We have customers who receive flat plastic discs (80 mm across, 10 mm thick, 45 g) in loose batches and need them laid out in order. I'd like us to offer a four-axis delta picking robot in its own free-standing cell, with the belt conveyor included. The belt carries a batch in from the front, the robot sorts it, and the same belt brings it out again. Figure on 12 cells a year. It's a middle-priced machine: cost matters, but it has to run all day.

It should move 60 discs a minute over about 300 mm, put each down within 2 mm, and turn it up to 180 degrees either way. It has to work anywhere in a space 800 mm across and 150 mm high above the discs. It must also lift other parts of up to 1 kg. The belt is 500 mm wide with its top 900 mm over the floor, to match the customers' lines. It must run at 0.25 m/s or more and reach at least 650 mm out in front of the cell, because the customer's camera looks at the parts there.

The bay is 2.2 m wide and 3 m deep under a 2.4 m ceiling, and the whole thing must stay under a tonne. You may anchor it to the floor. There's a walkway behind, so close off that side. The hall is dry but dusty. The customer provides the fence with door switches, 400 V three-phase and air at 6 bar, and the controls go in a separate cabinet that isn't part of this job. The arms mustn't drop when the power goes, and after a stop one person must be able to move the robot clear by hand.

## Design

**What one disc a second asks**

1. **Pace.** If I keep 0.3 s for gripping and letting go, each way gets 0.35 s. With the lift, the path is about 400 mm. That needs 4 × 0.4 / 0.35² = 13 m/s², so I design for 15 m/s² and a peak of 2.3 m/s.

2. **Arm lengths.** The shoulder axes lie 265 mm from the middle, the upper arms are 365 mm long and the rods 780 mm. At the far lower rim of the work space, a shoulder is 1,037 mm from its platform joints, while arm and rod in line span 1,146 mm. Rods 100 mm shorter would leave only 9 mm, with the arm almost straight. The arms work from about 15° above the horizontal to 84° below it.

**A roof that the arms swing through**

3. **Drives above the roof.** Hung below it, with the same shoulder height, they would push the roof's underside from 1,735 to about 1,920 mm and put motors and cables over the parts. I stand them on top and cut three windows for the arms.

4. **Ribs instead of thickness.** The roof is a 15 mm S235 plate of about 340 kg, with three ribs 120 × 12 mm. Even over a cable arch, a rib is 90 mm deep: 12 × 90³ / 12 = 0.73 million mm⁴. A plain plate that gives the same over a 300 mm strip is 31 mm thick and weighs about 700 kg, which takes the machine past a tonne.

5. **Frame.** Posts are 100 × 5 mm square tube under a welded ring of 100 × 80 mm tube. Knee braces of 80 mm tube stand in the front and rear planes only, so the sides stay open. Front to rear, the posts alone give about 4 × 3EI/h³ = 1,600 N/mm if their feet are held firm.

**Keeping the moving mass near two kilos**

6. **Rods and arms.** I use stock carbon tube, 70 mm for the upper arms and 20 mm for the rods. A rod tube weighs 91 g; in aluminium it would weigh about 160 g.

7. **Joints.** At the rim a rod leans sideways by asin(400/780) = 31°. Ordinary rod ends tilt about half as far. I use open half sockets with acetal liners on 14 mm hardened balls, held on by two 70 N springs per rod pair at each end. The liner's mouth stops 8° short of the equator, so a square rod stays on up to 2 × 69.5 / tan 8° = 990 N, and one that leans 31° up to an estimated 780 N. I estimate 510 N in a rod for a stop at peak torque.

8. **Turning the tool.** A drive on the platform would bring about 2.3 kg, more than the 2.1 kg that moves there now (platform and tool 0.9, half of the rods, springs and shaft 1.2). I keep it on the roof and drive the tool through a telescopic ball-spline shaft with two universal joints in phase. In the work space the shaft is 480 to 746 mm long; its buffers meet at 462 and 771 mm.

**Torque at the shoulders, grip at the cup**

9. **Shoulders.** If one arm took everything: 2.1 kg × 25 m/s² × 0.366 m = 19 N m. I double that for slanting rods and add about 10 N m for arm and rotor, so some 50 N m. A 1 kW servo with a 25:1 planetary reducer gives 75 N m at 720°/s, which is 4.6 m/s at the elbow. The motor's peak would reach 240 N m, so its drive is limited to the reducer's 190 N m.

10. **Tool axis.** Half a turn in 0.35 s peaks at about 1,030°/s. A 200 W servo at 10:1 gives 1,800°/s and 6 N m, far more torque than a disc needs.

11. **Grip.** A flat 35 mm suction cup holds 32 N. A disc at full pace, held sideways by friction, needs 0.045 × (9.8 + 15 / 0.5) = 1.8 N. Vacuum reaches the turning spindle through a ring-shaped chamber between two lip seals.

**Stopping, and getting clear afterwards**

12. Each shoulder motor has a spring-applied brake: 3.2 N m × 25 = 80 N m at the arm. A guarded button under the roof lifts all three brakes while it is held, so the other hand can lead the platform away. Polyurethane buffers stand 3° past each shoulder limit.

**A belt that runs both ways**

13. The belt slides on a folded steel bed between aluminium rails. With 10 kg of parts it needs roughly 40 N; the 15:1 worm gearmotor gives 15 N m / 0.0285 m = 526 N. Both rollers are crowned, and the far one slides 30 mm for tension. An encoder gives one pulse per 0.09 mm, so the robot can follow parts from the camera.

**Cables and hose**

- All robot cables stay on the roof and end in a welded box with a foam-sealed lid, which keeps dust out. Where they cross a rib, they pass under an arch in it.
- The vacuum hose runs through one upper arm and down one rod.
- Differently coded sockets keep the plugs from being swapped.

**Making twelve a year without tooling**

- Frame: sawn tube and laser-cut plate, welded and painted. The drive pads are faced to one plane after welding.
- Rear panel and rear screen: laser-cut sheet, 2 and 3 mm thick, painted. The screen is folded at its foot and its top.
- Drive brackets: sawn aluminium angle, with the reducer's seat machined square to the sole.
- Arm hubs, elbow heads and platform: milled 6061.
- Sockets, spindle housing, drive flange, coupling and sleeve: turned aluminium.
- Ball studs and spindle: stainless 420, turned, hardened where they rub, and ground.
- Bought: servos, reducers, spline set, universal joints, bearings, carbon tube, gearmotor, encoder, belt, cup and ejector.

**Putting it together**

1. Anchor the posts, then bolt on ring, braces, roof, rear panel and rear screen.
2. Bond the upper arms and rods in jigs, which set their length and line.
3. Build each drive with its arm, lower it onto the roof, bolt and dowel it.
4. Fit the tool drive, shaft and platform; seat the rods on their balls and hook on the springs.
5. Fit the connector box, build the conveyor in front of the cell and slide it in.
6. Zero each arm with a 6 mm gauge pin at 30°.

For service, a rod comes off once its springs are unhooked.

**Against the brief**

- 60 discs a minute: met by the drives on paper; grip time to be tested.
- Running all day: the shoulders' 50 N m is under their rated 75 N m; wear of the liners and seals in dust is to be tested.
- Within 2 mm: to be tested. The reducers' 3 arcmin is 0.32 mm at the elbow.
- 180° either way: met. No stop or hose limits the turn, which needs 1,030 of 1,800°/s.
- 800 × 150 mm: met, with 18 and 25 mm of shaft stroke to spare and the universal joints at atan(400/480) = 40° of their 45°.
- 1 kg: met at up to about 3 m/s², where it needs 1 × (9.8 + 3 / 0.5) = 15.8 N, half of what the cup holds. Missed at full pace, where it would need 40 N. A larger cup fits the same G1/8 port.
- Belt: 500 mm wide, 900 mm high, 0.28 m/s either way (0.25 asked), 745 mm out in front (650 asked): met.
- Bay: 1,950 mm wide over the feet, 2,670 mm from the conveyor's front end to the rear feet, and about 2,150 mm high with an arm fully raised and 2,200 mm at the rear screen: met, against 2,200, 3,000 and 2,400 mm.
- Under a tonne: met, about 910 kg: roof 380, frame and rear sheets 370, conveyor 110, drives, arms and the rest 50.
- Rear closed: met from 25 to 2,200 mm height, missed at the floor. The panel ends 10 mm above the foot plates and leaves a 25 mm slot between them. ISO 13857 asks for 850 mm from such a slot to moving parts, and the belt's rear end is about 820 mm away, so a strip must narrow it to 20 mm or less. The elbows can rise above the roof, to 2,150 mm, and the panel alone would leave them open to the walkway. So a screen stands on the roof's rear edge, 50 mm higher than a raised arm. It leaves 109 mm behind the connector box's two connectors; whether their plugs can be fitted and pulled there is to be checked; if not, the box must move forward.
- Arms held without power: met. With 1 kg on the cup and one arm taking everything, doubled as above, a brake holds 2 × 3.1 × 9.8 × 0.366 = 22 N m, plus about 3 for the arm, of its 80. Moved by hand: possible only while the release button has 24 V, and the force that it takes is to be tested. The arms can sink as the brakes lift, so a sign at the button, not in the model yet, must say to hold the platform first. A supply from the mains alone would leave the arms locked in a power cut. I therefore make it a condition for the cabinet that a 24 V battery feeds the button when the mains are off, with 3 × 0.4 = 1.2 A for the brakes.
- Cost: not costed; parts and hours must be priced before we offer the cell.

Weak spots that stay open:

- One shoulder run alone to its limit can bring the tool onto the belt or the roof, so the controller must limit the three together, in jogging too.
- The unbraced sides may let the cell sway at about 8 Hz (1,600 N/mm under some 600 kg); to be tested, and braced at the sides if the cup strays.
- The roof plate is heavy to lift. With its ribs it weighs about 380 kg, so it must hang from a hoist by the outer 40 mm hole in each rib, with nobody beneath; how a hoist fits under the 2.4 m ceiling has to be worked out.

The model that follows has no lifting gear for the roof. I won't release the cell until that lift is worked out.

design.py (build123d, millimetres) builds the pieces and their assembly, and ends with product, the parts list, where each made piece names the folder of its shop programs. Its other words: bodies: what moves as one, the first standing still; joins: how the copies of a body hold; joints: a tree, each at 0 in the pose drawn; stops: copies that meet at the end of a range; loops: pins that close a linkage; couples: gears, screws, belts and cables; springs: their two ends; cables: drawn only; order: each copy with the way it comes from, and how far; show: about six seconds of the product at work; stands: false if it is held, hung or bolted down; mounted: what a wall, door or bench holds; yearly: how many are made in a year; spec: the ratings, loads, sizes and flows of such a product; drives: what moves each axis; tools: tool points with their payload; unit: two parts of one bought reducer or screw; tolerances: datums, sizes and fits that matter, by piece. Part 1 of 5:

FILE: design.py
"""Four-axis delta picker, hung from the roof of a knee-braced steel cell over a flat belt conveyor."""

import math
from functools import cache
from types import SimpleNamespace

from build123d import *


# ---------------------------------------------------------------- the delta's geometry
AZIMUTHS = (-90, 30, 150)  # arm 1 in front, 2 rear right, 3 rear left
SHOULDER_R = 265  # from the middle to each shoulder axis
ARM_L, ELBOW_DROP = 365, 27  # the ball line lies so far along the upper arm, and so far under its axis
ROD_L, ROD_GAP = 780, 125  # between ball centres: along a rod, and across a pair
PLATFORM_R = 59  # from the tool axis to each ball line
PLATFORM_AT = Vector(21, -188, 993)  # the middle of the platform's ball plane, with the cup on a disc
SHOULDER_RANGE = (-47, 99)  # degrees below the horizontal

# ---------------------------------------------------------------- cell
CELL = 1850  # square, outside
POST, POST_WALL, TUBE_R = 100, 5, 8
POST_AT = (CELL - POST) / 2
BEAM_H, BEAM_WALL, BEAM_Z = 80, 5, 1655
FOOT, FOOT_T, ANCHOR_PITCH, ANCHOR_D, VENT_D = 200, 15, 150, 15, 16  # for M12 floor anchors
PAD_T, POST_PAD_T, FLANGE_T = 12, 15, 10  # tapped pads are welded to the frame, flanges to what is bolted on
CAP = 140  # the plates between a post and the roof ring
CAP_BOLTS = [(-70, -25), (-70, 25), (-25, -70), (25, -70)]  # from the post's axis
POST_L = BEAM_Z - PAD_T - FLANGE_T - FOOT_T
BRACE, BRACE_WALL, BRACE_ANGLE, BRACE_X = 80, 4, 36, 432  # BRACE_X: where its axis meets the upper flange
BEAM_PAD_L, BEAM_PAD_X, BEAM_PAD_PITCH = 252, 436, 220
POST_PAD_L, POST_PAD_PITCH, PAD_GAUGE = 184, 156, 56  # PAD_GAUGE: between the two bolts at each end of a flange
FLANGE_X = POST_AT - POST / 2 - POST_PAD_T - FLANGE_T
FLANGE_Z = BEAM_Z - PAD_T - FLANGE_T
BRACE_L = (FLANGE_X - BRACE_X) / math.cos(math.radians(BRACE_ANGLE))
KNEE_Z = FLANGE_Z - BRACE_L * math.sin(math.radians(BRACE_ANGLE))
TIE_Z = 410  # the tie between the rear posts
PANEL_T, PANEL_Z, PANEL_H, PANEL_SCREWS = 2, 25, 1675, (60, 440, 820, 1200, 1580)  # it ends just above the foot plates and their welds
SCREEN_T, SCREEN_H, SCREEN_LEG, SCREEN_IN, SCREEN_SCREWS = 3, 450, 30, 16, range(-870, 871, 290)  # on the roof's rear edge, higher than a raised arm
ROOF_Z, ROOF_T, ROOF_BOLTS = BEAM_Z + BEAM_H, 15, (-600, 0, 600)
ROOF_TOP = ROOF_Z + ROOF_T
NUT_BAR_L, NUT_BAR_W, NUT_BAR_T, PLUG_WELDS = 1240, 25, 12, (-540, 540)  # inside each beam, for the roof bolts
OPENING = [(165, -75), (295, -190), (700, -190), (700, 190), (345, 190), (345, 44), (165, 44)]  # along and across an arm
OPENING_R = 10
DRAIN_AT, DRAIN_D = (120, 610), 12  # nothing stays trapped under the connector box
RIB_R, RIB_H, RIB_T, RIB_TIP, RIB_TAPER = 120, 120, 12, 40, 400  # a rib on the roof along each shoulder axis, RIB_R from the middle
RIB_END, LONG_RIB_END = 910, 1070  # each runs from the side of the last one out over a beam
RIB_ARCH, LONG_RIB_ARCH, ARCH_H, ARCH_R = (360, 150), (-115, 70), 30, 15  # the cables pass under these: middle, length
RIB_HOLES, RIB_HOLE_D = (0, 500), 40  # the key for the tool gearhead's clamp passes the first; the roof is lifted by the second

# ---------------------------------------------------------------- shoulders
ANGLE, ANGLE_T, BRACKET_W, BRACKET_Y, AXIS_H = 160, 20, 146, 49, 79  # a length of aluminium angle; BRACKET_Y: from the arm's plane
BRACKET_X = -7  # its middle lies inward of the axis, where the stop pins stand
SOLE_CUT, SEAT_D, SEAT_SINK = 2, 120, 1  # its sole is faced, and the reducer's seat is sunk square to it
DRIVE_PAD_W, DRIVE_PAD_L, DRIVE_PAD_T, DRIVE_PAD_Y = 140, 150, 6, 130  # welded on the roof, then all three faced to one plane
BRACKET_BOLTS = [(x, y) for x in (-36, 36) for y in (85, 175)]
BRACKET_DOWELS = [(-52, 110), (52, 150)]
SHOULDER_Z = ROOF_TOP + DRIVE_PAD_T + AXIS_H
SHOULDER_GEAR = SimpleNamespace(  # size 090, with its output flange to ISO 9409-1-50-7-M6
    out_d=63, out_pcd=50, out_screw=6, register=31.5, nose_d=90, nose_z=6, seat=30, flange_d=118, flange_t=7, pcd=109, hole=5.5,
    journal=55, bearing_d=80, bearing_w=13, ring_d=72, sun_d=18, gear_w=14, stages=2, clamp_d=30, clamp_screw=5, input_d=47, adapter=40, length=128, ratio=25)
SHOULDER_SERVO = SimpleNamespace(  # 80 mm servo flange
    square=80, pilot=70, pcd=90, screw=6, shaft_d=19, shaft_l=35, stator_d=70, rotor_d=43, stack=60, bearing_d=42, bearing_w=12, brake=22, length=165)
TOOL_GEAR = SimpleNamespace(  # size 064, with its output flange on the 31.5 circle of ISO 9409-1
    out_d=40, out_pcd=31.5, out_screw=5, register=20, nose_d=64, nose_z=3, seat=19.5, flange_d=86, flange_t=4, pcd=79, hole=4.5,
    journal=45, bearing_d=58, bearing_w=7, ring_d=54, sun_d=6, gear_w=12, stages=1, clamp_d=25, clamp_screw=4, input_d=37, adapter=33, length=85, ratio=10)
TOOL_SERVO = SimpleNamespace(  # 60 mm servo flange
    square=60, pilot=50, pcd=70, screw=5, shaft_d=14, shaft_l=30, stator_d=52, rotor_d=28, stack=30, bearing_d=32, bearing_w=9, brake=0, length=105)
OUTPUT_HOLES = range(45, 360, 45)  # an output flange's seven threads; its dowel is at 0
SERVO_FLANGE_T, SERVO_CAP_L, PLUG_H, CLAMP_L = 8, 30, 16, 13
SEAT_Y = BRACKET_Y + ANGLE_T - SEAT_SINK
HUB_FACE = SEAT_Y - SHOULDER_GEAR.seat  # the reducer's output face, from the arm's plane
HUB_R, HUB_T, HUB_L, COLLAR_D, COLLAR_L, REGISTER_H = 36, 26, 65, 74, 10, 4
HUB_DOWEL_L, HUB_DOWEL_IN = 20, 12
HOSE_HOLE, HUB_HOSE_Y, LEAD_IN = 10, -12, 0.8
BUFFER_D, BUFFER_L, BUFFER_ALONG, OVERRUN = 40, 36, 36, 3  # the hub meets a buffer OVERRUN degrees past each limit
STOP_PIN_D, STOP_PIN_L, STOP_PIN_IN = 16, 55, 18.5  # each buffer's pin bears the drive's peak torque, 5.3 kN
ZERO_D, ZERO_AT, ZERO_ANGLE = 6, (27, 46), 30  # to zero an arm, a gauge pin goes through its hub into the bracket at this angle; all three reach it together

# ---------------------------------------------------------------- arms
ARM_D, ARM_WALL, BOND_GAP = 70, 2, 0.1
SPIGOT_D, SPIGOT_L, SPIGOT_BORE = ARM_D - 2 * ARM_WALL - 2 * BOND_GAP, 32, 58
ARM_PIN_D, ARM_PIN_L = 4, 6  # a pin in each spigot clocks hub and head to the tube
HEAD_D, HEAD_BACK, HEAD_FRONT, EAR_H, EAR_R = 74, 24, 10, 11, 5
HEAD_POCKET_D, HEAD_FLOOR, HEAD_STEP = 40, 4, 12
STUD_SEAT = 37  # the faces that the ball studs seat on, from an arm's plane
BALL_D, NECK_D, NECK_R, STUD_COLLAR_D, STUD_COLLAR_L = 14, 8, 1.5, 12, 6
STUD_FLATS, STUD_FLANGE = 10, 1.5  # the spanner takes the collar, above a round flange, so that the ball is whole wherever the liner runs
STUD_THREAD, STUD_SHANK_L, STUD_RELIEF = 8, 18, 2  # tightened to 12 N m, its collar stays shut to 20 N m of bending, against 13 in a stop
STUD_PILOT_D, STUD_PILOT_L, STUD_CHAMFER = 9, 4, 0.3  # the pilot centres the ball in a reamed seat
STUD_REACH = ROD_GAP / 2 - STUD_SEAT
ROD_D, ROD_WALL = 20, 1.5
SOCKET_D, SOCKET_L, SOCKET_FLAT, SOCKET_SLOPE = 22, 52, 11, 30
SOCKET_SPIGOT_L, SOCKET_BORE, SOCKET_BORE_L = 20, 13, 19
LINER_D, LINER_H, BALL_PLAY, RELIEF_D, RELIEF_H = 17, 5, 0.06, 11, 7.5  # pressing the liner in takes up 0.04 of the play
# A stop at peak torque puts up to 510 N in a rod, and the ball's force then lies 11 degrees or more inside the cup's mouth.
LEAD_OUT = 8  # the liner leaves the ball so many degrees short of its equator: it stays on to 990 N along a square rod, and to 780 N at 31 degrees of skew
PIN_D, PIN_AT, PIN_L, SPRING_Y = 8, 42, 40.4, 17
BUSH_D, BUSH_SEAT, BUSH_L, BUSH_GROOVE, BUSH_RIM = 14, 11, 8.8, 3, 1.5
BUSH_WASHER_D, BUSH_WASHER_T = 15, 1
SPRING_D, SPRING_WIRE = 9, 1.8  # each spring pulls 70 N

# ---------------------------------------------------------------- fourth axis
TOOL_GEAR_Z = ROOF_TOP - TOOL_GEAR.seat
JOINT_D, JOINT_BORE, JOINT_HUB, JOINT_L, JOINT_PIN_AT, CROSS, CROSS_PIN, CROSS_PIN_D = 28, 14, 15, 30, 23, 12, 6, 4  # DIN 808, 14 x 28 x 60
STUB_D, STUB_L = JOINT_BORE - 0.03, 14.5
SPOOL_D, SPOOL_NECK, SPOOL_L, SPOOL_BORE, SPOOL_SINK = 60, (40, -10, -20), 28.5, 12, 6  # the drive flange; its neck: diameter, from, to
SPOOL_DOWEL_L, SPOOL_DOWEL_IN = 16, 8
COUPLING_D, COUPLING_T, COUPLING_L, COUPLING_PCD = 58, 4, 10, 46
UPPER_JOINT = Vector(0, 0, TOOL_GEAR_Z - SPOOL_L - COUPLING_L - JOINT_L)
LOWER_JOINT_H = 39
TUBE_D, TUBE_WALL, TUBE_START, TUBE_END, PLUG_END = 20, 1.5, 33, 358, 49  # lengths count from the upper joint's centre
SLEEVE_D, SLEEVE_START, SLEEVE_END = 26, 338, 422
NUT_D, NUT_L, NIPPLE_D = 23, 40, 3
SPLINE_D, SPLINE_L, SPLINE_END, SPLINE_BORE, BALL_ROW = 14, 386, 16, 5, 3  # SPLINE_END: from the lower joint's centre
GUIDE_D, GUIDE_T, GUIDE_SLOT, GUIDE_SLOT_R, GUIDE_CHAMFER = 16.7, 6, 2, 6.5, 0.5
CUSHION_L, CUSHION_BORE = 10, 14.5  # the sleeve's dark end is a polyurethane ring, which the lower joint meets 18 mm past the work space
END_RING_D, END_RING_BORE, END_RING_L, SUPPORT_D, SUPPORT_T = 20, 15, 10, 21, 1.5  # the guide disc meets another, between washers, 25 mm past it
SHAFT_DOWEL_D, SHAFT_DOWEL_L, NUT_KEYWAY_L = 3, 4, 12  # a row of pins keys plug, tube, sleeve and nut, and so puts the two joints in phase

# ---------------------------------------------------------------- platform and tool; heights count from the ball plane
PLATFORM_T, LOBE_R, LOBE_FILLET = 13, 67, 10
WINDOW_W, WINDOW_L, WINDOW_AT, WINDOW_R = 56, 14, 43, 5.5
BODY_D, BODY_H, BODY_SPIGOT, BODY_SCREW_R = 66, 24, 42, 26
BODY_TOP, BODY_BOTTOM = PLATFORM_T / 2, -PLATFORM_T / 2 - BODY_H
BEARING_BORE, FLOAT, SPINDLE_COLLAR_D, SPINDLE_COLLAR_T = 15, 0.5, 20, 1.2
LOCATING = SimpleNamespace(d=35, w=11, ring=21.4)  # 6202: it bears 1.9 kN of thrust, more than the drives can put along the shaft
FLOATING = SimpleNamespace(d=24, w=5, ring=17.9)  # 6802, free to slide on the spindle
SHAFT_CLIP = SimpleNamespace(root=14.3, slot=1.1, t=1, back=2.2, lug=3.6, lug_w=3.4, gap=3.3, hole=1.7)  # DIN 471, 15 x 1
BORE_CLIP = SimpleNamespace(root=37, slot=1.6, edge=3, t=1.5, back=3.4, lug=5.4, gap=6.8, hole=2.5)  # DIN 472, 35 x 1.5
JOURNAL_D, PORT_Z, PORT_FLAT, FEED_D, FEED_L, FEED_HOLE = 17, -17, 32, 21.2, 7, 3  # the rotary feed for the vacuum: a ring-shaped room round the hardened journal
SEAL_D, SEAL_W, LIP_PRESS, CORD = 23, 3, 0.2, 1.5  # a greased lip seal in the housing closes each end of that room, its lip toward the outside air
NOSE_D, NOSE_STEP, TIP_D, NOSE_END, NOSE_SEAL_Z, AIR_BORE = 12, -40, 9, -55, -52.5, 4
FLAT_R, FLAT_W, SEAL_GROOVE = 4, 6, 2.5  # the stem screw's flat; a seal groove's root is so much under its land
STEM_D, STEM_L, STEM_SCREW_Z, CUP_SEAL_T = 20, 32.5, -46, 1
CUP_D, CUP_H, CUP_HEX, CUP_HEX_H, CUP_THREAD, CUP_PITCH, CUP_THREAD_L = 35, 13, 14, 5, 9.73, 0.907, 7.5  # G1/8
HOSE_D, FITTING_L = 4, 18
TIE_W, TIE_T, TIE_TAIL = 2.5, 1, 12

# ---------------------------------------------------------------- conveyor
BELT_W, BELT_T, BELT_Z, NEAR_Y, FAR_Y = 500, 1.5, 900, -1640, 830
ROLLER_D, ROLLER_WALL, ROLLER_L, ROLLER_END_L, AXLE_D = 57, 3, 504, 16, 17
CROWN, CROWN_L = 0.4, 100  # each end of a roller tapers so much on its radius, and the belt tracks
ROLLER_Z = BELT_Z - BELT_T - ROLLER_D / 2
RAIL_X, RAIL_W, RAIL_H, RAIL_Z, RAIL_SETBACK, RAIL_CORE, RAIL_CORES = 254, 27, 105, 799, 34, 12, (25, 87)
RAIL_L, RAIL_Y = FAR_Y - NEAR_Y - 2 * RAIL_SETBACK, (NEAR_Y + FAR_Y) / 2
SLOT_Z, SLOT_W, SLOT_LIP, SLOT_ROOM, SLOT_DEEP = 855, 8.2, 3, 16, 11  # T-slots for slot 8 nuts
CROSS_H, CROSS_Z, CROSS_Y = 40, 812, 1125  # CROSS_Y: each way from the rails' middle
CROSS_W, CROSS_PITCH, CROSS_VOID = 80, 40, (18, 28)  # it lies flat, and two M8 at each end keep its leg square to 230 N m
BED_T, BED_R, BED_H, BED_L, BED_SCREW_Z, BED_SCREWS = 2.5, 3, 36, 2380, 874.5, (-870, -290, 290, 870)
STAND, STAND_WALL, STAND_PLATE_W, STAND_PLATE_H, STAND_PLATE_T, STAND_PLATE_TOP = 80, 4, 150, 200, 8, 822
STAND_BOLTS, STAND_HOLES, STAND_SOCKETS, SOCKET_HOLE = [(-55, CROSS_Z), (55, CROSS_Z)], [(-55, 788), (55, 788)], [(-58, 660), (58, 660)], 16.2
STAND_CAP_T, STAND_EAR_W, STAND_EAR_Y = 8, 26, (CROSS_W + CROSS_PITCH) / 2  # the post's cap is screwed to the cross member's rear slot
STAND_L = CROSS_Z - CROSS_H / 2 - STAND_CAP_T - FOOT_T
STAND_EARTHS = [(STAND_SOCKETS[1][0], z) for z in (715, 745)]  # M5 on bare seats behind the plate: one for the socket's earth, one for the strap
P_CLIP = SimpleNamespace(y=64, z=540, w=12, t=0.8, liner=1.5, bend=1.5, screw=12.5, end=18.5, run=4.7, arc=281, wide=14.4)  # holds the motor cable on the post
SIDE_T, SIDE_NOSE, SIDE_TAIL, SIDE_TOP, SIDE_BOTTOM, SIDE_R, SIDE_HOLE, SIDE_SCREWS = 12, 58, 170, 32, 50, 12, 32, (85, 145)
SIDE_X = RAIL_X + RAIL_W + SIDE_T
UNIT_L, UNIT_W, UNIT_PITCH, UNIT_HOLE, UNIT_T, UNIT_H, UNIT_MID, UNIT_SEAT, UNIT_RING, UNIT_TILT = 113, 60, 90, 12, 12, 25.5, 15, 47, 28.2, 25
PILLAR_D, PILLAR_WALL, PILLAR_R, PILLAR_ANGLES, ENCODER_PILLAR = 10, 1.8, 47, (160, 232), 85
ENCODER_D, ENCODER_L, ENCODER_PLATE_T, ENCODER_PCD, ENCODER_STUB = 48, 50, 5, 36, 12
ENCODER_SHAFT_D, ENCODER_SHAFT_L, ENCODER_FLAT, ENCODER_TIP, ENCODER_TIP_L = 6, 10, 2.5, 10, 9  # the encoder's shaft and the axle's tip
FLEX_D, FLEX_L, FLEX_GAP, FLEX_SCREWS, FLEX_SLITS = 20, 23, 2, (7, 21), (11.5, 13.5, 15.5)  # the slit coupling between them; lengths count from the encoder's face
AXLE_END, ENCODER_END = 329, 366  # the axles' ends, from the middle of the belt
GEAR_X, GEAR_STUB, KEY_W, KEY_L, KEY_DEPTH = 379, 14, 5, 50, 3
GEAR_HUB_L, GEAR_FACE, GEAR_SPIGOT, GEAR_SPIGOT_H, GEAR_PCD, GEAR_THREAD_L = 63, 29, 55, 2.5, 65, 11  # worm gearbox size 030: its hollow shaft, and 4 x M6 in each side face
GEAR_SHOULDER, GEAR_END, AXLE_THREAD_L = GEAR_X - GEAR_HUB_L / 2, GEAR_X + GEAR_HUB_L / 2 - 1, 14  # an end screw draws the keyed hollow shaft onto the axle's shoulder
END_DISC_D, END_DISC_T = 22, 4  # under that screw
TORQUE_T, TORQUE_D, LOBE_D = 8, 72, 12  # the torque arm on the gearbox's inner face, and the lobes round it and round the outer cover
TORQUE_L, TORQUE_ANGLE, TORQUE_EYE, TORQUE_BUSH_D, TORQUE_BUSH_L = 85, 10, 41, 25, 16  # 350 N at peak torque, on a polyurethane bush
GEAR_PILLAR_D, GEAR_PILLAR_PIN, GEAR_PILLAR_BORE = 20, 16, 10.5  # the wide bore lets the pillar be set where the arm puts it
COVER_H, COVER_ROOM = 12, (40, 10)
ROLLER_END_SINK, HUB_KEYWAY = 3, 2.3  # a roller's ends are welded to its tube only; its axle is bonded in afterwards, and the driven one keyed
WORM_AT, WORM_RATIO, WHEEL_CASE_D, WHEEL_CASE_W, WORM_CASE_D, GEAR_FLANGE_D, GEAR_FLANGE_Z = 30, 15, 82, 54, 46, 116, -44
MOTOR_D, MOTOR_L, MOTOR_BOX, MOTOR_BOX_OUT = 138, 200, 90, 128
MOTOR_LID, MOTOR_PANEL, GEAR_BOLT_R, GEAR_PLUG_D, ENCODER_SEAM, SEAM = 8, (26, 66), 50, 13, 23, 0.6
BLOCK_L, BLOCK_T, BLOCK_H, BLOCK_AT, JACK_UP, JACK_Z, JACK_L = 24, 20, 40, 202, 16, 9, 80  # belt adjuster: 30 mm of travel, 1.2 % of the belt
DISC_D, DISC_T = 80, 10
DISCS = [(-174, -330), (-184, -126), (205, -346), (214, -145), (PLATFORM_AT.X, PLATFORM_AT.Y)]

# ---------------------------------------------------------------- on the roof
BOX_Y, BOX_W, BOX_D, BOX_H, BOX_T, BOX_R = 690, 300, 190, 80, 1.5, 1.5  # the tray; its ends and its rim are welded on all round
RIM_T, RIM_IN, RIM_OUT, RIM_R, LID_T = 2, 6, 16, 8, 2  # the rim stands so far inside and outside the walls
GASKET_W, GASKET_T, LID_STUD_D, LID_STUD_L = 10, 3, 7.1, 4  # foam on the rim; the lid squeezes it to 2 and stops on clinched standoffs outside it
BOX_SCREW_PITCH, EARTH_AT = (260, 130), (-115, 40)
GLANDS, GLAND_D = range(-120, 121, 30), 16
SERVO_GLANDS = (4, 7, 0, 2)  # each motor's power cable; its encoder cable takes the next gland, and its brake cable the one above them
EJECTOR_GLAND = 6  # the brake release button's cable takes the one above it
GLAND_HOLES = [(x, 26) for x in GLANDS] + [(GLANDS[k] + GLANDS.step / 2, 54) for k in SERVO_GLANDS[:3]] + [(GLANDS[EJECTOR_GLAND], 54)]
INLET_Z, INLET_H = 40, 35
INLETS = [SimpleNamespace(x=-70, w=82, pitch=(103, 32)), SimpleNamespace(x=70, w=60, pitch=(83, 32))]  # bulkhead housings: size 16 B for power, 10 B for signals
BOARD_W, BOARD_D, BOARD_T, BOARD_HOLES, STANDOFF_D, STANDOFF_H = 110, 70, 2, (100, 60), 4.2, 8.5
TERMINAL_Y, TERMINAL_PITCH = 29, 5.08
TERMINALS = {  # the middle of each screw terminal along the front (-1) or rear (1) edge, and its poles
    "brake 3": (-32, -1, 2), "brake 1": (-15, -1, 2), "ejector": (8, -1, 4), "brake 2": (32, -1, 2), "supply": (-32, 1, 2), "button": (-12, 1, 2), "control": (22, 1, 5)}
PANE, PANE_Y = (100, 50), -5  # the board's lamps are seen through the window
BUTTON_AT, BUTTON_BOX, BUTTON_LUG_T, BUTTON_PITCH, BUTTON_HOLE = (480, -560), (50, 50, 32), 3, 64, 20  # under the roof, an arm's length from the platform
CLIPS = [(300, -90, 0), (10, 360, 90), (-266, -170, 60), (-80, 260, 90)]  # each cable saddle's place and heading
CLIP_W, CLIP_H, CLIP_T, CLIP_SCREW = 20, 13, 1, 17
POWER_D, SIGNAL_D, BRAKE_D, LEAD_D = 8, 6.5, 4.5, 3  # cables
LUG_L, LUG_T = 17, 1  # each earth lug lies between toothed washers, on a screw of its own
EJECTOR_AT, EJECTOR, EJECTOR_PITCH, EJECTOR_PORTS = (480, -50), (100, 24, 50), 88, 24

PITCH = {3: 0.5, 4: 0.7, 5: 0.8, 6: 1, 8: 1.25, 10: 1.5}
CLEAR = {3: 3.4, 4: 4.5, 5: 5.5, 6: 6.6, 8: 9, 10: 11}
CLINCH_HOLE = {4: 5.4, 5: 6.4}
SERRATED = {4: (8, 4.3, 0.5), 5: (10, 5.3, 0.6), 8: (15, 8.4, 0.8)}  # DIN 6798 A: outside, bore, thickness
SERRATED_T = {size: t for size, (_, _, t) in SERRATED.items()}
CAP_HEAD = {3: 5.5, 4: 7, 5: 8.5, 6: 10, 8: 13, 10: 16}
BUTTON_HEAD_H = 0.55  # of its thread's size
KEY_SIZE = {3: 2.5, 4: 3, 5: 4, 6: 5, 8: 6, 10: 8}
ON, UNDER = (Align.CENTER, Align.CENTER, Align.MIN), (Align.CENTER, Align.CENTER, Align.MAX)
X, Y, Z = Vector(1, 0, 0), Vector(0, 1, 0), Vector(0, 0, 1)


# ================================================================ helpers
def polar(r, degrees):
    return r * math.cos(math.radians(degrees)), r * math.sin(math.radians(degrees))


def corners(w, h):
    return [(x * w / 2, y * h / 2) for x in (-1, 1) for y in (-1, 1)]


def facing(at, way):
    """A place at a point, with its z along a direction."""
    return Plane(Vector(at), z_dir=Vector(way)).location


def half_section(points):
    """The sketch of a turned piece from (r, z) points; (r, z, R) reaches its point by an arc, anticlockwise if R is positive."""
    with BuildSketch(Plane.XZ) as section:
        with BuildLine():
            for a, b in zip(points, [*points[1:], points[0][:2]]):
                RadiusArc(a[:2], b[:2], -b[2]) if len(b) > 2 else Line(a[:2], b)
        make_face()
    return section.sketch


def drill_point(d):
    return d / 2 / math.tan(math.radians(59))


@cache
def drilled(d, depth):
    """The room that a twist drill leaves, down from z = 0."""
    with BuildPart() as room:
        revolve(half_section([(0, 0), (0, -depth - drill_point(d)), (d / 2, -depth), (d / 2, 0)]), Axis.Z)
    return room.part


@cache
def tapped(size, depth):
    """The room of a blind tapped hole, drilled three pitches deeper than its thread."""
    with BuildPart() as room:
        add(drilled(size - PITCH[size], depth + 3 * PITCH[size]))
        Cylinder(size / 2, depth, align=UNDER)
    return room.part


def ring(outside, inside, z0, z1):
    """The half section of a plain ring."""
    return half_section([(inside / 2, z0), (outside / 2, z0), (outside / 2, z1), (inside / 2, z1)])


def box_section(w, h, wall, plane=Plane.XY):
    with BuildSketch(plane) as section:
        RectangleRounded(w, h, TUBE_R)
        RectangleRounded(w - 2 * wall, h - 2 * wall, TUBE_R - wall, mode=Mode.SUBTRACT)
    return section.sketch


def plain_ring(outside, inside, z0, z1):
    with BuildPart() as part:
        revolve(ring(outside, inside, z0, z1), Axis.Z)
    return part.part


# ================================================================ cell
def make_foot_plate():
    with BuildPart() as plate:
        with BuildSketch():
            RectangleRounded(FOOT, FOOT, 10)
            Circle(VENT_D / 2, mode=Mode.SUBTRACT)
            with Locations(*corners(ANCHOR_PITCH, ANCHOR_PITCH)):
                Circle(ANCHOR_D / 2, mode=Mode.SUBTRACT)
        extrude(amount=FOOT_T)
    return plate.part


def make_front_post():
    with BuildPart() as post:
        extrude(box_section(POST, POST, POST_WALL), POST_L)
    return post.part


def make_rear_post():
    with BuildPart() as post:
        extrude(box_section(POST, POST, POST_WALL), POST_L)
        with Locations(*[facing((0, POST / 2, z - FOOT_T), Y) for z in PANEL_SCREWS]):
            Cylinder(5 / 2, POST_WALL, align=UNDER, mode=Mode.SUBTRACT)  # M5 for the panel
    return post.part


def corner_plate(thickness, hole):
    """Flush with the post's outer faces, and standing out on the two inner sides."""
    with BuildPart() as plate:
        with BuildSketch():
            with Locations(((POST - CAP) / 2, (POST - CAP) / 2)):
                RectangleRounded(CAP, CAP, 3)
            with Locations(*CAP_BOLTS):
                Circle(hole / 2, mode=Mode.SUBTRACT)
        extrude(amount=thickness)
    return plate.part


def make_post_cap():
    return corner_plate(FLANGE_T, CLEAR[10])


def make_corner_pad():
    return corner_plate(PAD_T, 10)


def brace_plate(length, pitch, thickness, hole, vent=False):
    with BuildPart() as plate:
        with BuildSketch():
            RectangleRounded(length, POST, 3)
            with GridLocations(pitch, PAD_GAUGE, 2, 2):
                Circle(hole / 2, mode=Mode.SUBTRACT)
            if vent:
                Circle(VENT_D / 2, mode=Mode.SUBTRACT)  # vents the tube for welding
        extrude(amount=thickness)
    return plate.part


def make_beam_pad():
    return brace_plate(BEAM_PAD_L, BEAM_PAD_PITCH, PAD_T, 10)


def make_beam_flange():
    return brace_plate(BEAM_PAD_L, BEAM_PAD_PITCH, FLANGE_T, CLEAR[10])


def make_post_pad():
    return brace_plate(POST_PAD_L, POST_PAD_PITCH, POST_PAD_T, 10)


def make_post_flange():
    return brace_plate(POST_PAD_L, POST_PAD_PITCH, FLANGE_T, CLEAR[10], vent=True)


def make_roof_beam():
    """Mitred at both ends; its long side is +y."""
    with BuildPart() as beam:
        extrude(box_section(POST, BEAM_H, BEAM_WALL, Plane.YZ), CELL / 2 + 1, both=True)
        for side in (-1, 1):
            split(bisect_by=Plane((side * POST_AT, 0, 0), z_dir=(-side, 1, 0)))
        with Locations(*[(x, 0, BEAM_H / 2) for x in ROOF_BOLTS + PLUG_WELDS]):
            Cylinder(CLEAR[10] / 2, BEAM_WALL, align=UNDER, mode=Mode.SUBTRACT)  # for the roof bolts and the nut bar's plug welds
    return beam.part


def make_nut_bar():
    with BuildPart() as bar:
        Box(NUT_BAR_L, NUT_BAR_W, NUT_BAR_T, align=UNDER)
        with Locations(*[(x, 0) for x in ROOF_BOLTS]):
            Hole(10 / 2)
    return bar.part


def make_knee_brace():
    """Along x from the beam's flange to the post's."""
    s, c = math.sin(math.radians(BRACE_ANGLE)), math.cos(math.radians(BRACE_ANGLE))
    with BuildPart() as brace:
        extrude(box_section(BRACE, BRACE, BRACE_WALL, Plane.YZ.offset(-BRACE)), BRACE_L + 2 * BRACE)
        split(bisect_by=Plane((0, 0, 0), z_dir=(s, 0, -c)))
        split(bisect_by=Plane((BRACE_L, 0, 0), z_dir=(-c, 0, -s)))
    return brace.part


def make_rear_tie():
    with BuildPart() as tie:
        extrude(box_section(BRACE, BRACE, BRACE_WALL, Plane.YZ), FLANGE_X, both=True)
    return tie.part


def make_back_panel():
    with BuildPart() as panel:
        with BuildSketch():
            with Locations((0, PANEL_Z + PANEL_H / 2)):
                RectangleRounded(CELL, PANEL_H, 5)
            with Locations(*[(x, z) for x in (-POST_AT, POST_AT) for z in PANEL_SCREWS]):
                Circle(7 / 2, mode=Mode.SUBTRACT)
        extrude(amount=PANEL_T)
    return panel.part


def make_rear_screen():
    """Lying on its outer face, z = 0; its foot is the leg at -y."""
    with BuildPart() as screen:
        extrude(Plane.YZ * channel(SCREEN_H, SCREEN_LEG, SCREEN_T, SCREEN_T), CELL / 2, both=True)
        with Locations(*[facing((x, -SCREEN_H / 2, SCREEN_IN), Y) for x in SCREEN_SCREWS]):
            Cylinder(CLEAR[5] / 2, SCREEN_T, align=ON, mode=Mode.SUBTRACT)
    return screen.part


def about_arms(points):
    """Points given along and across an arm from its shoulder, as they lie on the roof for all three arms."""
    return [tuple((Rot(0, 0, a) * Pos(SHOULDER_R + x, y)).position)[:2] for a in AZIMUTHS for x, y in points]


ROOF_EDGE_HOLES = [p for s in (-POST_AT, POST_AT) for k in ROOF_BOLTS for p in ((k, s), (s, k))]
TOOL_GEAR_HOLES = [polar(TOOL_GEAR.pcd / 2, a) for a in range(0, 360, 90)]
EJECTOR_HOLES = [(EJECTOR_AT[0] + s * EJECTOR_PITCH / 2, EJECTOR_AT[1]) for s in (-1, 1)]
CLIP_HOLES = [tuple((Pos(x, y) * Rot(0, 0, a) * Pos(0, CLIP_SCREW)).position)[:2] for x, y, a in CLIPS]
BOX_SCREWS = corners(*BOX_SCREW_PITCH)
SCREEN_HOLES = [(x, CELL / 2 - SCREEN_IN) for x in SCREEN_SCREWS]
ROOF_M5 = [(x, BOX_Y + y) for x, y in [*BOX_SCREWS, EARTH_AT]] + EJECTOR_HOLES + CLIP_HOLES + SCREEN_HOLES
ROOF_M5_DEPTH = 9
BUTTON_HOLES = [(BUTTON_AT[0] + s * BUTTON_PITCH / 2, BUTTON_AT[1]) for s in (-1, 1)]


def make_roof_plate():
    with BuildSketch() as opening:
        Polygon(*OPENING, align=None)
        fillet(opening.vertices(), OPENING_R)
    with BuildPart() as roof:
        with BuildSketch():
            RectangleRounded(CELL, CELL, 10)
            with PolarLocations(0, 3, AZIMUTHS[0]):
                add(opening.sketch, mode=Mode.SUBTRACT)
            Circle(TOOL_GEAR.nose_d / 2 + 0.3, mode=Mode.SUBTRACT)
            for holes, d in ((ROOF_EDGE_HOLES, 13), (about_arms(BRACKET_BOLTS), CLEAR[10]), (about_arms(BRACKET_DOWELS), 8), (TOOL_GEAR_HOLES, CLEAR[4]),
                             ([BUTTON_AT], BUTTON_HOLE), (BUTTON_HOLES, 5), ([DRAIN_AT], DRAIN_D)):
                with Locations(*holes):
                    Circle(d / 2, mode=Mode.SUBTRACT)
        extrude(amount=ROOF_T)
        with Locations(*[(x, y, ROOF_T) for x, y in ROOF_M5]):
            add(tapped(5, ROOF_M5_DEPTH), mode=Mode.SUBTRACT)
    return roof.part


RIB_START = -(RIB_R - RIB_T / 2) * math.tan(math.radians(60))  # where its inner edge meets the last rib; the open wedge takes the weld


def roof_rib(end, arch):
    """Along x, standing on y = 0."""
    with BuildPart() as rib:
        with BuildSketch():
            Polygon((RIB_START, 0), (end, 0), (end, RIB_TIP), (end - RIB_TAPER, RIB_H), (RIB_START, RIB_H), align=None)
            with Locations((arch[0], 0)):
                RectangleRounded(arch[1], 2 * ARCH_H, ARCH_R, mode=Mode.SUBTRACT)
            with Locations(*[(x, RIB_H / 2) for x in RIB_HOLES]):
                Circle(RIB_HOLE_D / 2, mode=Mode.SUBTRACT)
        extrude(amount=RIB_T)
    return rib.part


def make_roof_rib():
    return roof_rib(RIB_END, RIB_ARCH)


def make_long_roof_rib():
    return roof_rib(LONG_RIB_END, LONG_RIB_ARCH)


def make_drive_pad():
    with BuildPart() as pad:
        with BuildSketch():
            with Locations((0, DRIVE_PAD_Y)):
                RectangleRounded(DRIVE_PAD_W, DRIVE_PAD_L, 10)
            for holes, d in ((BRACKET_BOLTS, CLEAR[10]), (BRACKET_DOWELS, 8)):
                with Locations(*holes):
                    Circle(d / 2, mode=Mode.SUBTRACT)
        extrude(amount=DRIVE_PAD_T)
    return pad.part


# ================================================================ shoulder and upper arm
BUFFER_R = math.hypot(BUFFER_ALONG, HUB_R + BUFFER_D / 2)
BUFFER_LEAD = OVERRUN + math.degrees(math.atan2(HUB_R + BUFFER_D / 2, BUFFER_ALONG))
BUFFER_HOLES = [polar(BUFFER_R, -a) for a in (SHOULDER_RANGE[0] - BUFFER_LEAD, SHOULDER_RANGE[1] + BUFFER_LEAD)]  # x and z from the axis
GEAR_HOLES = [polar(SHOULDER_GEAR.pcd / 2, a) for a in range(0, 360, 45)]
ZERO_HOLE = polar(math.hypot(*ZERO_AT), -ZERO_ANGLE - math.degrees(math.atan2(*ZERO_AT)))


def make_drive_bracket():
    """About the shoulder axis, which is y; the arm's plane is y = 0."""
    with BuildPart() as bracket:
        with Locations((BRACKET_X, BRACKET_Y, -AXIS_H)):
            Box(BRACKET_W, ANGLE, ANGLE_T - SOLE_CUT, align=(Align.CENTER, Align.MIN, Align.MIN))
            Box(BRACKET_W, ANGLE_T, ANGLE - SOLE_CUT, align=(Align.CENTER, Align.MIN, Align.MIN))
        with Locations(facing((0, SEAT_Y, 0), Y)):
            Cylinder(SEAT_D / 2, SEAT_SINK, align=ON, mode=Mode.SUBTRACT)
        with Locations(facing((0, BRACKET_Y, 0), -Y)):
            Cylinder(SHOULDER_GEAR.nose_d / 2, ANGLE_T, align=UNDER, mode=Mode.SUBTRACT)  # H7 for the reducer's pilot
        chamfer(bracket.edges(Select.LAST).filter_by(GeomType.CIRCLE).group_by(Axis.Y)[-1], LEAD_IN)
        for holes, d in ((GEAR_HOLES, 5), (BUFFER_HOLES, STOP_PIN_D), ([ZERO_HOLE], ZERO_D)):
            with Locations(*[facing((x, BRACKET_Y, z), -Y) for x, z in holes]):
                Cylinder(d / 2, ANGLE_T, align=UNDER, mode=Mode.SUBTRACT)
        for holes, d in ((BRACKET_BOLTS, 10), (BRACKET_DOWELS, 8)):
            with Locations(*[(x, y, -AXIS_H) for x, y in holes]):
                Cylinder(d / 2, ANGLE_T, align=ON, mode=Mode.SUBTRACT)
    return bracket.part


HUB_SCREWS = [polar(SHOULDER_GEAR.out_pcd / 2, a) for a in OUTPUT_HOLES]
HUB_BORE_D, HUB_BORE_H, REGISTER_D = 11, 7, SHOULDER_GEAR.register - 0.03
ARM_PINS = [facing((-ARM_D / 2, 0, z), -X) for z in (HUB_L + SPIGOT_L / 2, ARM_L - HEAD_BACK - SPIGOT_L / 2)]  # on the arm's upper side


def spigot_section(z0, way):
    """The bonded spigot of an upper arm, from its shoulder at z0."""
    r, end = SPIGOT_D / 2, z0 + way * SPIGOT_L
    return half_section([(SPIGOT_BORE / 2, z0), (r, z0), (r, end - way * LEAD_IN), (r - LEAD_IN, end), (SPIGOT_BORE / 2, end)])


def hub_outline(length):
    with BuildSketch(Plane.XZ.offset(-HUB_FACE)) as outline:
        Circle(HUB_R)
        Rectangle(2 * HUB_R, length, align=(Align.CENTER, Align.MIN))
    return outline.sketch


def make_arm_hub():
    """The shoulder axis is y and the arm runs along z; +x is the arm's underside."""
    back = HUB_L - COLLAR_L
    with BuildPart() as hub:
        extrude(hub_outline(back), HUB_T)
        with Locations((0, 0, back)):
            Cylinder(COLLAR_D / 2, COLLAR_L, align=ON)
        revolve(spigot_section(HUB_L, 1), Axis.Z)
        with Locations(facing((0, HUB_FACE, 0), Y)):
            Cylinder(REGISTER_D / 2, REGISTER_H, align=ON)
        chamfer(hub.faces().sort_by(Axis.Y)[-1].edges(), LEAD_IN)
        with Locations(*[facing((x, HUB_FACE - HUB_T, z), -Y) for z, x in HUB_SCREWS]):
            Cylinder(CLEAR[6] / 2, HUB_T, align=UNDER, mode=Mode.SUBTRACT)
            Cylinder(HUB_BORE_D / 2, HUB_BORE_H, align=UNDER, mode=Mode.SUBTRACT)
        with Locations(facing((0, HUB_FACE, SHOULDER_GEAR.out_pcd / 2), Y)):
            add(drilled(6, HUB_DOWEL_IN + 0.5), mode=Mode.SUBTRACT)  # the dowel that clocks the arm
        with Locations(facing((ZERO_AT[0], HUB_FACE, ZERO_AT[1]), Y)):
            Cylinder(ZERO_D / 2, HUB_T, align=UNDER, mode=Mode.SUBTRACT)
        with Locations(ARM_PINS[0]):
            Cylinder(ARM_PIN_D / 2, 2 * ARM_PIN_L, align=UNDER, mode=Mode.SUBTRACT)
        with Locations((0, HUB_HOSE_Y, back)):
            Cylinder(HOSE_HOLE / 2, COLLAR_L, align=ON, mode=Mode.SUBTRACT)
    return hub.part


def make_arm_tube():
    with BuildPart() as tube:
        revolve(ring(ARM_D, ARM_D - 2 * ARM_WALL, HUB_L, ARM_L - HEAD_BACK), Axis.Z)
        with Locations(*ARM_PINS):
            Cylinder(ARM_PIN_D / 2, 2 * ARM_PIN_L, mode=Mode.SUBTRACT)
    return tube.part


STUD_BORE_L, STUD_TAPPED_L = STUD_PILOT_L + 1, STUD_SHANK_L + 2


@cache
def stud_hole():
    """The room of a ball stud's seat, down from z = 0: a chamfer, the reamed bore for its pilot, and the thread."""
    with BuildPart() as room:
        add(tapped(STUD_THREAD, STUD_TAPPED_L))
        add(drilled(STUD_PILOT_D, STUD_BORE_L))
        Cone(STUD_PILOT_D / 2, STUD_PILOT_D / 2 + STUD_CHAMFER, STUD_CHAMFER, align=UNDER)
    return room.part


def elbow_outline():
    """The round head with the two ears that the ball studs stand on."""
    with BuildSketch() as outline:
        Rectangle(ELBOW_DROP + EAR_H, 2 * STUD_SEAT, align=(Align.MIN, Align.CENTER))
        fillet(outline.vertices().group_by(Axis.X)[-1], EAR_R)
        Circle(HEAD_D / 2)
    return outline.sketch


ELBOW_SEATS, ELBOW_PIN = [facing((ELBOW_DROP, s * STUD_SEAT, 0), s * Y) for s in (-1, 1)], Pos(0, 0, -ARM_L) * ARM_PINS[1]


def make_elbow_head():
    """The arm runs along z, and the ball line lies along y at z = 0."""
    with BuildPart() as head:
        extrude(elbow_outline(), HEAD_FRONT, both=True)
        with Locations((0, 0, -HEAD_BACK)):
            Cylinder(HEAD_D / 2, HEAD_BACK - HEAD_FRONT, align=ON)
            Cylinder(SPIGOT_BORE / 2, HEAD_STEP, align=ON, mode=Mode.SUBTRACT)
            Cylinder(HEAD_POCKET_D / 2, HEAD_BACK + HEAD_FRONT - HEAD_FLOOR, align=ON, mode=Mode.SUBTRACT)
        revolve(spigot_section(-HEAD_BACK, -1), Axis.Z)
        Hole(HOSE_HOLE / 2)
        with Locations(*ELBOW_SEATS):
            add(stud_hole(), mode=Mode.SUBTRACT)
        with Locations(ELBOW_PIN):
            Cylinder(ARM_PIN_D / 2, 2 * ARM_PIN_L, align=UNDER, mode=Mode.SUBTRACT)
    return head.part


def ball_and_neck(radius):
    """From the ball's pole over its equator and a fillet to the neck."""
    run_out, part = math.sqrt((radius + NECK_R) ** 2 - (NECK_D / 2 + NECK_R) ** 2), radius / (radius + NECK_R)
    return [(0, -radius), ((NECK_D / 2 + NECK_R) * part, run_out * part, radius), (NECK_D / 2, run_out, -NECK_R)]


COLLAR_Z, STUD_END, STUD_ROOT = STUD_REACH - STUD_COLLAR_L, STUD_REACH + STUD_SHANK_L, 6.2
PILOT_R, PILOT_END = STUD_PILOT_D / 2 - 0.01, STUD_REACH + STUD_PILOT_L
STUD_NECK = [(NECK_D / 2, COLLAR_Z - NECK_R), (NECK_D / 2 + NECK_R, COLLAR_Z, -NECK_R), (STUD_COLLAR_D / 2, COLLAR_Z)]
STUD_SHANK = [(STUD_COLLAR_D / 2, STUD_REACH), (PILOT_R, STUD_REACH), (PILOT_R, PILOT_END - 0.5), (STUD_THREAD / 2, PILOT_END),
              (STUD_THREAD / 2, STUD_END - 1), (STUD_THREAD / 2 - 1, STUD_END)]


def make_ball_stud():
    with BuildPart() as stud:
        revolve(half_section([*ball_and_neck(BALL_D / 2), *STUD_NECK, *STUD_SHANK, (0, STUD_END)]), Axis.Z)
        with Locations((0, 0, PILOT_END + STUD_RELIEF / 2)):
            Torus((STUD_ROOT + STUD_RELIEF) / 2, STUD_RELIEF / 2, mode=Mode.SUBTRACT)  # the thread's round relief lies behind the pilot, clear of the bending
        with Locations((0, 0, STUD_REACH - STUD_FLANGE)), PolarLocations(STUD_FLATS / 2, 2):
            Box(STUD_COLLAR_D, STUD_COLLAR_D, STUD_COLLAR_L, align=(Align.MIN, Align.CENTER, Align.MAX), mode=Mode.SUBTRACT)
    return stud.part


# ================================================================ forearm
SOCKET_END, SOCKET_SPIGOT_D = SOCKET_L + SOCKET_SPIGOT_L, ROD_D - 2 * ROD_WALL - BOND_GAP
SOCKET_PROFILE = [
    (0, -SOCKET_D / 2), (SOCKET_D / 2, 0, SOCKET_D / 2), (SOCKET_D / 2, SOCKET_L - 0.8), (SOCKET_D / 2 - 0.8, SOCKET_L), (SOCKET_SPIGOT_D / 2, SOCKET_L),
    (SOCKET_SPIGOT_D / 2, SOCKET_END - 0.5), (SOCKET_SPIGOT_D / 2 - 0.5, SOCKET_END), (0, SOCKET_END)]


def make_socket():
    """About the ball's centre; the rod runs along z, and the cup lies on the +x side."""
    run = SOCKET_D / math.tan(math.radians(SOCKET_SLOPE))
    with BuildPart() as socket:
        revolve(half_section(SOCKET_PROFILE), Axis.Z)
        with BuildSketch(Plane.XZ):
            Polygon((0, -SOCKET_D), (0, SOCKET_FLAT), (-SOCKET_D, SOCKET_FLAT + run), (-SOCKET_D, -SOCKET_D), align=None)
        extrude(amount=SOCKET_D, both=True, mode=Mode.SUBTRACT)
        with Locations(facing((0, 0, 0), X)):
            Cylinder(LINER_D / 2, LINER_H, align=ON, mode=Mode.SUBTRACT)
            Cylinder(RELIEF_D / 2, RELIEF_H, align=ON, mode=Mode.SUBTRACT)
        with Locations((0, 0, SOCKET_END)):
            add(drilled(SOCKET_BORE, SOCKET_BORE_L), mode=Mode.SUBTRACT)
        with Locations(facing((0, 0, PIN_AT), Y)):
            Hole(PIN_D / 2)
    return socket.part


LINER_R, LINER_OUT = BALL_D / 2 + BALL_PLAY, LINER_D / 2 + 0.04
LINER_PROFILE = [
    (LINER_OUT, 0), (LINER_OUT, LINER_H - 0.4), (LINER_OUT - 0.4, LINER_H), (math.sqrt(LINER_R**2 - LINER_H**2), LINER_H),
    (*polar(LINER_R, LEAD_OUT), -LINER_R), (LINER_R / math.cos(math.radians(LEAD_OUT)), 0)]


def make_liner():
    with BuildPart() as liner:
        revolve(half_section(LINER_PROFILE), Axis.Z)
    return liner.part


def make_rod_tube():
    return plain_ring(ROD_D, ROD_D - 2 * ROD_WALL, SOCKET_L, ROD_L - SOCKET_L)


PIN_R, PIN_THREAD_L = PIN_D / 2 - 0.015, 10
PIN_PROFILE = [(0, -PIN_L / 2), (PIN_R - 0.3, -PIN_L / 2), (PIN_R, 0.3 - PIN_L / 2), (PIN_R, PIN_L / 2 - 0.3), (PIN_R - 0.3, PIN_L / 2), (0, PIN_L / 2)]


def make_spring_pin():
    with BuildPart() as pin:
        revolve(half_section(PIN_PROFILE), Axis.Z)
        with Locations(*[facing(Z * s * PIN_L / 2, Z * s) for s in (-1, 1)]):
            add(tapped(5, PIN_THREAD_L), mode=Mode.SUBTRACT)
    return pin.part


BUSH_BORE, BUSH_NECK = PIN_D + 0.2, (BUSH_L - BUSH_RIM - BUSH_GROOVE, BUSH_L - BUSH_RIM)


def make_spring_bush():
    with BuildPart() as bush:
        revolve(ring(BUSH_D, BUSH_BORE, 0, BUSH_L), Axis.Z)
        revolve(ring(BUSH_D + 1, BUSH_SEAT, *BUSH_NECK), Axis.Z, mode=Mode.SUBTRACT)
    return bush.part

def make_spring():
    """A close-wound tension spring with a loop round the bush at each end; the loops' centres lie on z."""
    loop = (BUSH_SEAT + SPRING_WIRE) / 2 + 0.02
    with BuildPart() as spring:
        with Locations((0, 0, ROD_GAP / 2)):
            Cylinder(SPRING_D / 2, ROD_GAP - 2 * (BUSH_D / 2 + 1))
            Cylinder(SPRING_D / 2 - SPRING_WIRE, ROD_GAP - 2 * (BUSH_D / 2 + 1 + SPRING_WIRE), mode=Mode.SUBTRACT)
        for z, way in ((0, 1), (ROD_GAP, -1)):
            with Locations(Pos(0, 0, z) * Rot(90, 0, 0)):
                Torus(loop, SPRING_WIRE / 2)
            with Locations((0, 0, z + way * (loop + 1.2))):
                Box(SPRING_WIRE, 0.8 * SPRING_WIRE, 2.4)
    return spring.part


# ================================================================ telescopic shaft
SPOOL_SCREWS = [polar(TOOL_GEAR.out_pcd / 2, a) for a in range(0, 360, 90)]
SPOOL_DOWEL = polar(TOOL_GEAR.out_pcd / 2, 45)
COUPLING_SCREWS = [polar(COUPLING_PCD / 2, a) for a in range(45, 360, 90)]
SPOOL_SINK_D, SPOOL_PILOT_R, COUPLING_PILOT_R = 9.5, TOOL_GEAR.register / 2 - 0.015, SPOOL_BORE / 2 - 0.015
SPOOL_OUTSIDE = [
    (COUPLING_D / 2 - 0.5, -SPOOL_L), (COUPLING_D / 2, 0.5 - SPOOL_L), (COUPLING_D / 2, SPOOL_NECK[1]), (SPOOL_D / 2, SPOOL_NECK[1]), (SPOOL_D / 2, -0.5),
    (SPOOL_D / 2 - 0.5, 0), (SPOOL_PILOT_R, 0), (SPOOL_PILOT_R, REGISTER_H - 0.5), (SPOOL_PILOT_R - 0.5, REGISTER_H)]
SPOOL_INSIDE = [(SPOOL_BORE / 2, REGISTER_H), (SPOOL_BORE / 2, 0.5 - SPOOL_L), (SPOOL_BORE / 2 + 0.5, -SPOOL_L)]


def make_drive_flange():
    """A spool on the gearhead's output; its lower rim is tapped for the coupling."""
    with BuildPart() as flange:
        revolve(half_section(SPOOL_OUTSIDE + SPOOL_INSIDE), Axis.Z)
        revolve(ring(SPOOL_D + 1, *SPOOL_NECK), Axis.Z, mode=Mode.SUBTRACT)
        with Locations(*[facing((x, y, -SPOOL_L), -Z) for x, y in SPOOL_SCREWS]):
            CounterBoreHole(CLEAR[5] / 2, SPOOL_SINK_D / 2, SPOOL_SINK)
        with Locations(*[(x, y, SPOOL_NECK[2]) for x, y in COUPLING_SCREWS]):
            Cylinder(5 / 2, SPOOL_L, align=UNDER, mode=Mode.SUBTRACT)
        with Locations(SPOOL_DOWEL):
            add(drilled(5, SPOOL_DOWEL_IN + 0.5), mode=Mode.SUBTRACT)  # the dowel that clocks it
    return flange.part


COUPLING_PIN_Z = JOINT_PIN_AT - JOINT_L - COUPLING_L
COUPLING_PROFILE = [
    (0, -COUPLING_L - STUB_L), (STUB_D / 2 - 0.5, -COUPLING_L - STUB_L), (STUB_D / 2, 0.5 - COUPLING_L - STUB_L), (STUB_D / 2, -COUPLING_L),
    (TUBE_D / 2, -COUPLING_L), (TUBE_D / 2, -COUPLING_T), (COUPLING_D / 2 - 0.5, -COUPLING_T), (COUPLING_D / 2, 0.5 - COUPLING_T),
    (COUPLING_D / 2, 0), (COUPLING_PILOT_R, 0), (COUPLING_PILOT_R, REGISTER_H - 0.5), (COUPLING_PILOT_R - 0.5, REGISTER_H), (0, REGISTER_H)]


def make_coupling():
    with BuildPart() as coupling:
        revolve(half_section(COUPLING_PROFILE), Axis.Z)
        with Locations(*COUPLING_SCREWS):
            Hole(CLEAR[5] / 2)
        with Locations(facing((0, 0, COUPLING_PIN_Z), Y)):
            Hole(CROSS_PIN_D / 2)
    return coupling.part


def make_joint_yoke():
    """One half of a universal joint: its pin lies along x, and its hub toward +z."""
    with BuildPart() as yoke:
        with Locations((0, 0, JOINT_HUB)):
            Cylinder(JOINT_D / 2, JOINT_L - JOINT_HUB, align=ON)
        chamfer(yoke.edges().group_by(Axis.Z)[-1], 1)
        with BuildSketch(Plane.YZ):
            Circle(CROSS / 2)
            Polygon((CROSS / 2, 0), (CROSS / 2 + 2, JOINT_HUB), (-CROSS / 2 - 2, JOINT_HUB), (-CROSS / 2, 0), align=None)
        extrude(amount=JOINT_D / 2, both=True)
        Cylinder(JOINT_D / 2, 3 * JOINT_L, mode=Mode.INTERSECT)
        with Locations((0, 0, JOINT_HUB)):
            Box(CROSS + 6.2, JOINT_D, JOINT_L, align=UNDER, mode=Mode.SUBTRACT)
            Cylinder(JOINT_BORE / 2, JOINT_L, align=ON, mode=Mode.SUBTRACT)
        with Locations(facing((0, 0, 0), X)):
            Hole(CROSS_PIN / 2 + 0.02)
        with Locations(facing((0, 0, JOINT_PIN_AT), Y)):
            Hole(CROSS_PIN_D / 2)
    return yoke.part


def make_joint_cross():
    with BuildPart() as cross:
        Box(CROSS, CROSS, CROSS - 2)
        with Locations(facing((0, 0, 0), X), facing((0, 0, 0), Y)):
            Cylinder(CROSS_PIN / 2, JOINT_D - 1)
            Cylinder(CROSS_PIN / 2 + 1, CROSS + 6.1)
    return cross.part


PLUG_R, PLUG_BORE, PLUG_BORE_L = TUBE_D / 2 - TUBE_WALL - BOND_GAP / 2, 12, 12
PLUG_PROFILE = [
    (0, JOINT_L - STUB_L), (STUB_D / 2 - 0.5, JOINT_L - STUB_L), (STUB_D / 2, JOINT_L - STUB_L + 0.5), (STUB_D / 2, JOINT_L), (TUBE_D / 2, JOINT_L),
    (TUBE_D / 2, TUBE_START), (PLUG_R, TUBE_START), (PLUG_R, PLUG_END - 0.5), (PLUG_R - 0.5, PLUG_END), (0, PLUG_END)]
PLUG_DOWEL_Z, SLEEVE_DOWEL_Z = PLUG_END - PLUG_BORE_L / 2, (SLEEVE_START + TUBE_END) / 2
NUT_START = SLEEVE_END - NUT_L
END_STOP = NUT_START - END_RING_L - 2 * SUPPORT_T  # the upper washer's face, which the guide disc meets
SLEEVE_DOWELS = [SLEEVE_DOWEL_Z, NUT_START + NUT_L / 2]


def make_tube_plug():
    with BuildPart() as plug:
        revolve(half_section(PLUG_PROFILE), Axis.Z)
        with Locations((0, 0, PLUG_END)):
            add(drilled(PLUG_BORE, PLUG_BORE_L), mode=Mode.SUBTRACT)
        with Locations(facing((0, 0, JOINT_PIN_AT), Y)):
            Hole(CROSS_PIN_D / 2)
        with Locations(facing((0, 0, PLUG_DOWEL_Z), X)):
            Cylinder(SHAFT_DOWEL_D / 2, TUBE_D, align=ON, mode=Mode.SUBTRACT)
    return plug.part


BREATHER_Z, BREATHER_D = PLUG_END + 12, 3
